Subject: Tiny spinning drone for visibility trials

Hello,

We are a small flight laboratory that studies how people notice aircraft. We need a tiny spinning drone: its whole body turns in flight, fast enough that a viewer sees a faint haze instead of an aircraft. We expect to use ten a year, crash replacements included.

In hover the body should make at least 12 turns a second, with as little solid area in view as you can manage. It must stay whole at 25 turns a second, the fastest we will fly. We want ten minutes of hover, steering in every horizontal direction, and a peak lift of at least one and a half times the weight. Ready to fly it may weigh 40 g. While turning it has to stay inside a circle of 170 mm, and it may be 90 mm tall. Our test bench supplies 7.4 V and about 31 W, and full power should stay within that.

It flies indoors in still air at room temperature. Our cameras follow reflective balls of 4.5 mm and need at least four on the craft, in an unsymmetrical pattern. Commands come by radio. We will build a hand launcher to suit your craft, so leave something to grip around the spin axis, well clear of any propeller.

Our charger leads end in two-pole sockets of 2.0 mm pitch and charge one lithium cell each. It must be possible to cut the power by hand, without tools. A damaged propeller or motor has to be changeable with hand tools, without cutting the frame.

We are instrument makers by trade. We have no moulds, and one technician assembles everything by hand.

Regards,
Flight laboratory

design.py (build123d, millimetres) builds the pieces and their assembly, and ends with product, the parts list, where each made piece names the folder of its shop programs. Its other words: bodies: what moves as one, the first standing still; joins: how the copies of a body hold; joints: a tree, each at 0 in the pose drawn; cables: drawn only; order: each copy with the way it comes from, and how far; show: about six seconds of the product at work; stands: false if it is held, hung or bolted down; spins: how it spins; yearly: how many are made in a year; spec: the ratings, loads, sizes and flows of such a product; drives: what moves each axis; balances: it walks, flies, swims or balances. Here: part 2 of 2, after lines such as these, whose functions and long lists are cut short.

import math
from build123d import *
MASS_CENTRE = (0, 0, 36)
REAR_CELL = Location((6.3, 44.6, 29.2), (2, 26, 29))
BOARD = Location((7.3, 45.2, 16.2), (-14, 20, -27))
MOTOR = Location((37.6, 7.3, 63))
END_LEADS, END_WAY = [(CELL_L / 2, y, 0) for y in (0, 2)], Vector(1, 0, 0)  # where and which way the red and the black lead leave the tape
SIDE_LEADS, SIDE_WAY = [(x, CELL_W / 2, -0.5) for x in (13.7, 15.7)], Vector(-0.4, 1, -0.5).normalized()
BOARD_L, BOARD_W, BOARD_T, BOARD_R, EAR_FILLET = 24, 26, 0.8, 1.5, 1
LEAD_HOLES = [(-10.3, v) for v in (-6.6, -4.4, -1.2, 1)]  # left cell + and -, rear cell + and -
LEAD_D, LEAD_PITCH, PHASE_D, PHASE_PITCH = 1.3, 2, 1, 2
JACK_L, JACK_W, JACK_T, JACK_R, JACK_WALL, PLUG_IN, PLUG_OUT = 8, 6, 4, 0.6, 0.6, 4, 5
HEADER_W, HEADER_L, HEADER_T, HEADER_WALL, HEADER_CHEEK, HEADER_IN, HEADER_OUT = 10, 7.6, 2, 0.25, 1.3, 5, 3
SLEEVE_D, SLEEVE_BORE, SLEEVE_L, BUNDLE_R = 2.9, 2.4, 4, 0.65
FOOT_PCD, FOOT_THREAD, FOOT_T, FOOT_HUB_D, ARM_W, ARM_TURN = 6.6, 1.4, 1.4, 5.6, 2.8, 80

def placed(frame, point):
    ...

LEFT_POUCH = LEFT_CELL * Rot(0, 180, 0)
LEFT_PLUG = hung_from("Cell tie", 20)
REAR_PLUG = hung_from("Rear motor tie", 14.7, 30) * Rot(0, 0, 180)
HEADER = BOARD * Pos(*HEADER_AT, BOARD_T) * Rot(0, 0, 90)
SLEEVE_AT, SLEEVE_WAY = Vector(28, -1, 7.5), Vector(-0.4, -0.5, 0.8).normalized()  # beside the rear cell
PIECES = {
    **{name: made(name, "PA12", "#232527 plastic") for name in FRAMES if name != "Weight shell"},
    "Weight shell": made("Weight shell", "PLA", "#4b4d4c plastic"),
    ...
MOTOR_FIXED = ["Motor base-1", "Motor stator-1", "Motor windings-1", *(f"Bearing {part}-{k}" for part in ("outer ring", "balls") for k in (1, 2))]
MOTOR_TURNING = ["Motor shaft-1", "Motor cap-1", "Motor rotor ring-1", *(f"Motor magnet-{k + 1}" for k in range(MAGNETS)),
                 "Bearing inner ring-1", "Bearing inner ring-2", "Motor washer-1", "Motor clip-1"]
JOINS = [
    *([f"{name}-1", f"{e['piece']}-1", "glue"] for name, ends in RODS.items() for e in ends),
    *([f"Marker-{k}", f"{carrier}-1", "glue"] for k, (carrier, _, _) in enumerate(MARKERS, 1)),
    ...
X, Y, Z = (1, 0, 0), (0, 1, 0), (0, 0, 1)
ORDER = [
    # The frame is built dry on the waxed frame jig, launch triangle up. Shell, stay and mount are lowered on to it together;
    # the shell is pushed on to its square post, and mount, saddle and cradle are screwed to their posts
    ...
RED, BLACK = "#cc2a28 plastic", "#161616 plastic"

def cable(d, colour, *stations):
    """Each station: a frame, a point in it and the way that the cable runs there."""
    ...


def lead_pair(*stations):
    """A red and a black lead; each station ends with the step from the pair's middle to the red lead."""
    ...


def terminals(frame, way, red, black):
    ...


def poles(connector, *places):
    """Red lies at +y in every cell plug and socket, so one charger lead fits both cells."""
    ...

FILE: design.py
# Left cell to its plug, its socket to the board, rear cell to its plug, its socket to the board
CELL_CABLES = [
    *lead_pair(*(terminals(LEFT_POUCH, SIDE_WAY, *(Vector(lead) - SIDE_WAY * depth for lead in SIDE_LEADS)) for depth in (1, 0.4)),
               *poles(LEFT_PLUG, PLUG_OUT - 0.5, PLUG_OUT - 1)),
    *lead_pair(*poles(LEFT_PLUG, 1 - JACK_L, -0.5 - JACK_L),
               (BOARD, (-21, -26, -2.3), (0.2, 1, -0.1), (0.9, -0.2, -0.1)), (BOARD, (-12.7, -6, -4.6), (0.8, 0.2, 0.6), (0.1, -0.8, 0.2)),
               terminals(BOARD, Z, *LEAD_HOLES[:2])),
    *lead_pair(*(terminals(REAR_CELL, END_WAY, *(Vector(lead) - END_WAY * depth for lead in END_LEADS)) for depth in (1, 0.3)),
               (REAR_CELL, (22.6, -0.6, 3.7), (0.3, -0.4, 0.9), (-0.1, -0.8, 0)), (REAR_CELL, (13, -7.9, 12), (-0.8, -0.5, 0.1), (0.2, -0.7, -0.3)),
               (REAR_CELL, (-2.6, -18, 20.2), (-0.9, 0.4, -0.1), (0.4, -0.3, -0.8)),
               *poles(REAR_PLUG, PLUG_OUT - 0.3, PLUG_OUT - 1)),
    *lead_pair(*poles(REAR_PLUG, 1 - JACK_L, -JACK_L),
               (REAR_CELL, (-2.9, 0.2, 3.7), (1, 0.8, 0), (0, -0.9, -0.2)), (REAR_CELL, (12.3, 0.9, 5.7), (0.8, 0.7, 0.1), (0.4, -0.7, 0.1)),
               (REAR_CELL, (13.4, 13.3, -2.3), (-0.5, 0.1, -0.9), (0.7, 0.4, -0.4)), (REAR_CELL, (3.5, 11.6, -6.5), (-0.7, -0.5, -0.35), (-0.5, 0.4, -0.5)),
               terminals(BOARD * Pos(0, 0, BOARD_T), (0, 0, -1), *LEAD_HOLES[2:])),
]


def phase_cable(side):
    """The three leads lie flat at the plug and under the bell, and run as a bundle between; side is -1, 0 or 1."""
    def strand(frame, point, way, to_middle_lead):
        round_bundle = Plane(point, x_dir=to_middle_lead, z_dir=way).location * Rot(0, 0, 120 * side)
        return frame, placed(round_bundle, (BUNDLE_R, 0, 0)), way

    outlet = MOTOR * Rot(0, 0, ARM_TURN + 60)
    return cable(PHASE_D, BLACK, *((HEADER, (HEADER_OUT - depth, side * PHASE_PITCH, HEADER_T / 2), X) for depth in (1, 0.2)),
                 strand(REAR_CELL, (28.2, 2.9, -5.6), (0.3, 0, 1), (0.8, 0.5, -0.3)),
                 *(strand(REAR_CELL, SLEEVE_AT + SLEEVE_WAY * along, SLEEVE_WAY, (0.5, 0.6, 0.6)) for along in (0, SLEEVE_L)),
                 strand(MOTOR, (-4.8, 36.6, -25), (-0.1, -0.8, 0.6), (0, 0.6, 0.8)), strand(MOTOR, (-8.3, 10.5, -5.7), (-0.2, -0.9, 0.5), (-0.5, 0.5, 0.7)),
                 (outlet, (7, 0.4 + 1.2 * side, 0.5), (-1, -0.5, 0.7)), (outlet, (4, 1.1 * side, 1.9), (-1, 0, 0.2)))


# Rails: two protected cells in series give 7.4 V, 1.2 A in hover and 4.2 A at peak, through their 9 A plugs to J1 and the 5 A fuse F1;
# the board's converter gives 3.3 V, 0.2 A. The cells are charged through their plugs by a charger outside.
# Motor: bridge Q1 to Q6, socket J2, three phase leads; it is commutated by back-EMF, and has no brake or encoder.
# The shunt R23 under the bridge gives the commutator the winding's current: its firmware has to end each pulse at 4.2 A, and to shut off when the propeller is blocked.
# Each pole of J2, rated at 6.5 A, carries 1.5 A rms in hover and 3.4 A rms at peak.
# Stop: either cell plug cuts everything; the controller's firmware has to cut the bridge on a lost link or low cells.
# The sockets' leads are soldered to J1 before the board is screwed on.
CABLES = [*CELL_CABLES, *(phase_cable(side) for side in (-1, 0, 1))]

# Hover takes 0.34 N, and its torque spins the body at 15 to 16 rev/s; the peak current gives 0.8 N.
VOLTS, KV, RATED_AMPS, PEAK_AMPS, FUSE_AMPS = 7.4, 9000, 2.5, 4.2, 5
HOVER_RPM, HOVER_TORQUE = 24000, 0.0016
TORQUE_PER_AMP = 60 / (2 * math.pi * KV)
PEAK_RPM = round(HOVER_RPM * math.sqrt(PEAK_AMPS * TORQUE_PER_AMP / HOVER_TORQUE), -3)  # where the propeller takes the whole peak torque
PULSES = (-2160, -2880, -4320, -5040)  # the propeller runs fast and slow in turn, once in each turn of the body

product = {
    "name": "Spinning drone",
    "yearly": 10,
    "pieces": PIECES,
    "bodies": {"body": MOTOR_FIXED, "rotor": [*MOTOR_TURNING, "Propeller-1"]},  # the bearings' balls stay with the body
    "joins": JOINS,
    "joints": [{"name": "propeller", "type": "hinge", "on": "body", "moves": "rotor", "at": list(MOTOR.position), "axis": Z}],
    "drives": [{"joint": "propeller", "by": ["Motor stator-1", "Motor rotor ring-1"], "rated": round(RATED_AMPS * TORQUE_PER_AMP, 4),
                "peak": round(PEAK_AMPS * TORQUE_PER_AMP, 4), "speed": PEAK_RPM * 6, "brake": False}],
    "spins": {"axis": Z, "at": MASS_CENTRE},
    "balances": True,
    "stands": False,
    "cables": CABLES,
    "order": ORDER,
    "show": [{"move": {"propeller": -720}, "seconds": 1.5},
             *({"move": {"propeller": turn, "spin": 180 * k}, "seconds": 1.1, "steady": True} for k, turn in enumerate(PULSES, 1))],
    "spec": {"grams": 35, "volts": VOLTS, "watts": round(VOLTS * PEAK_AMPS), "run_hours": 0.17},
}
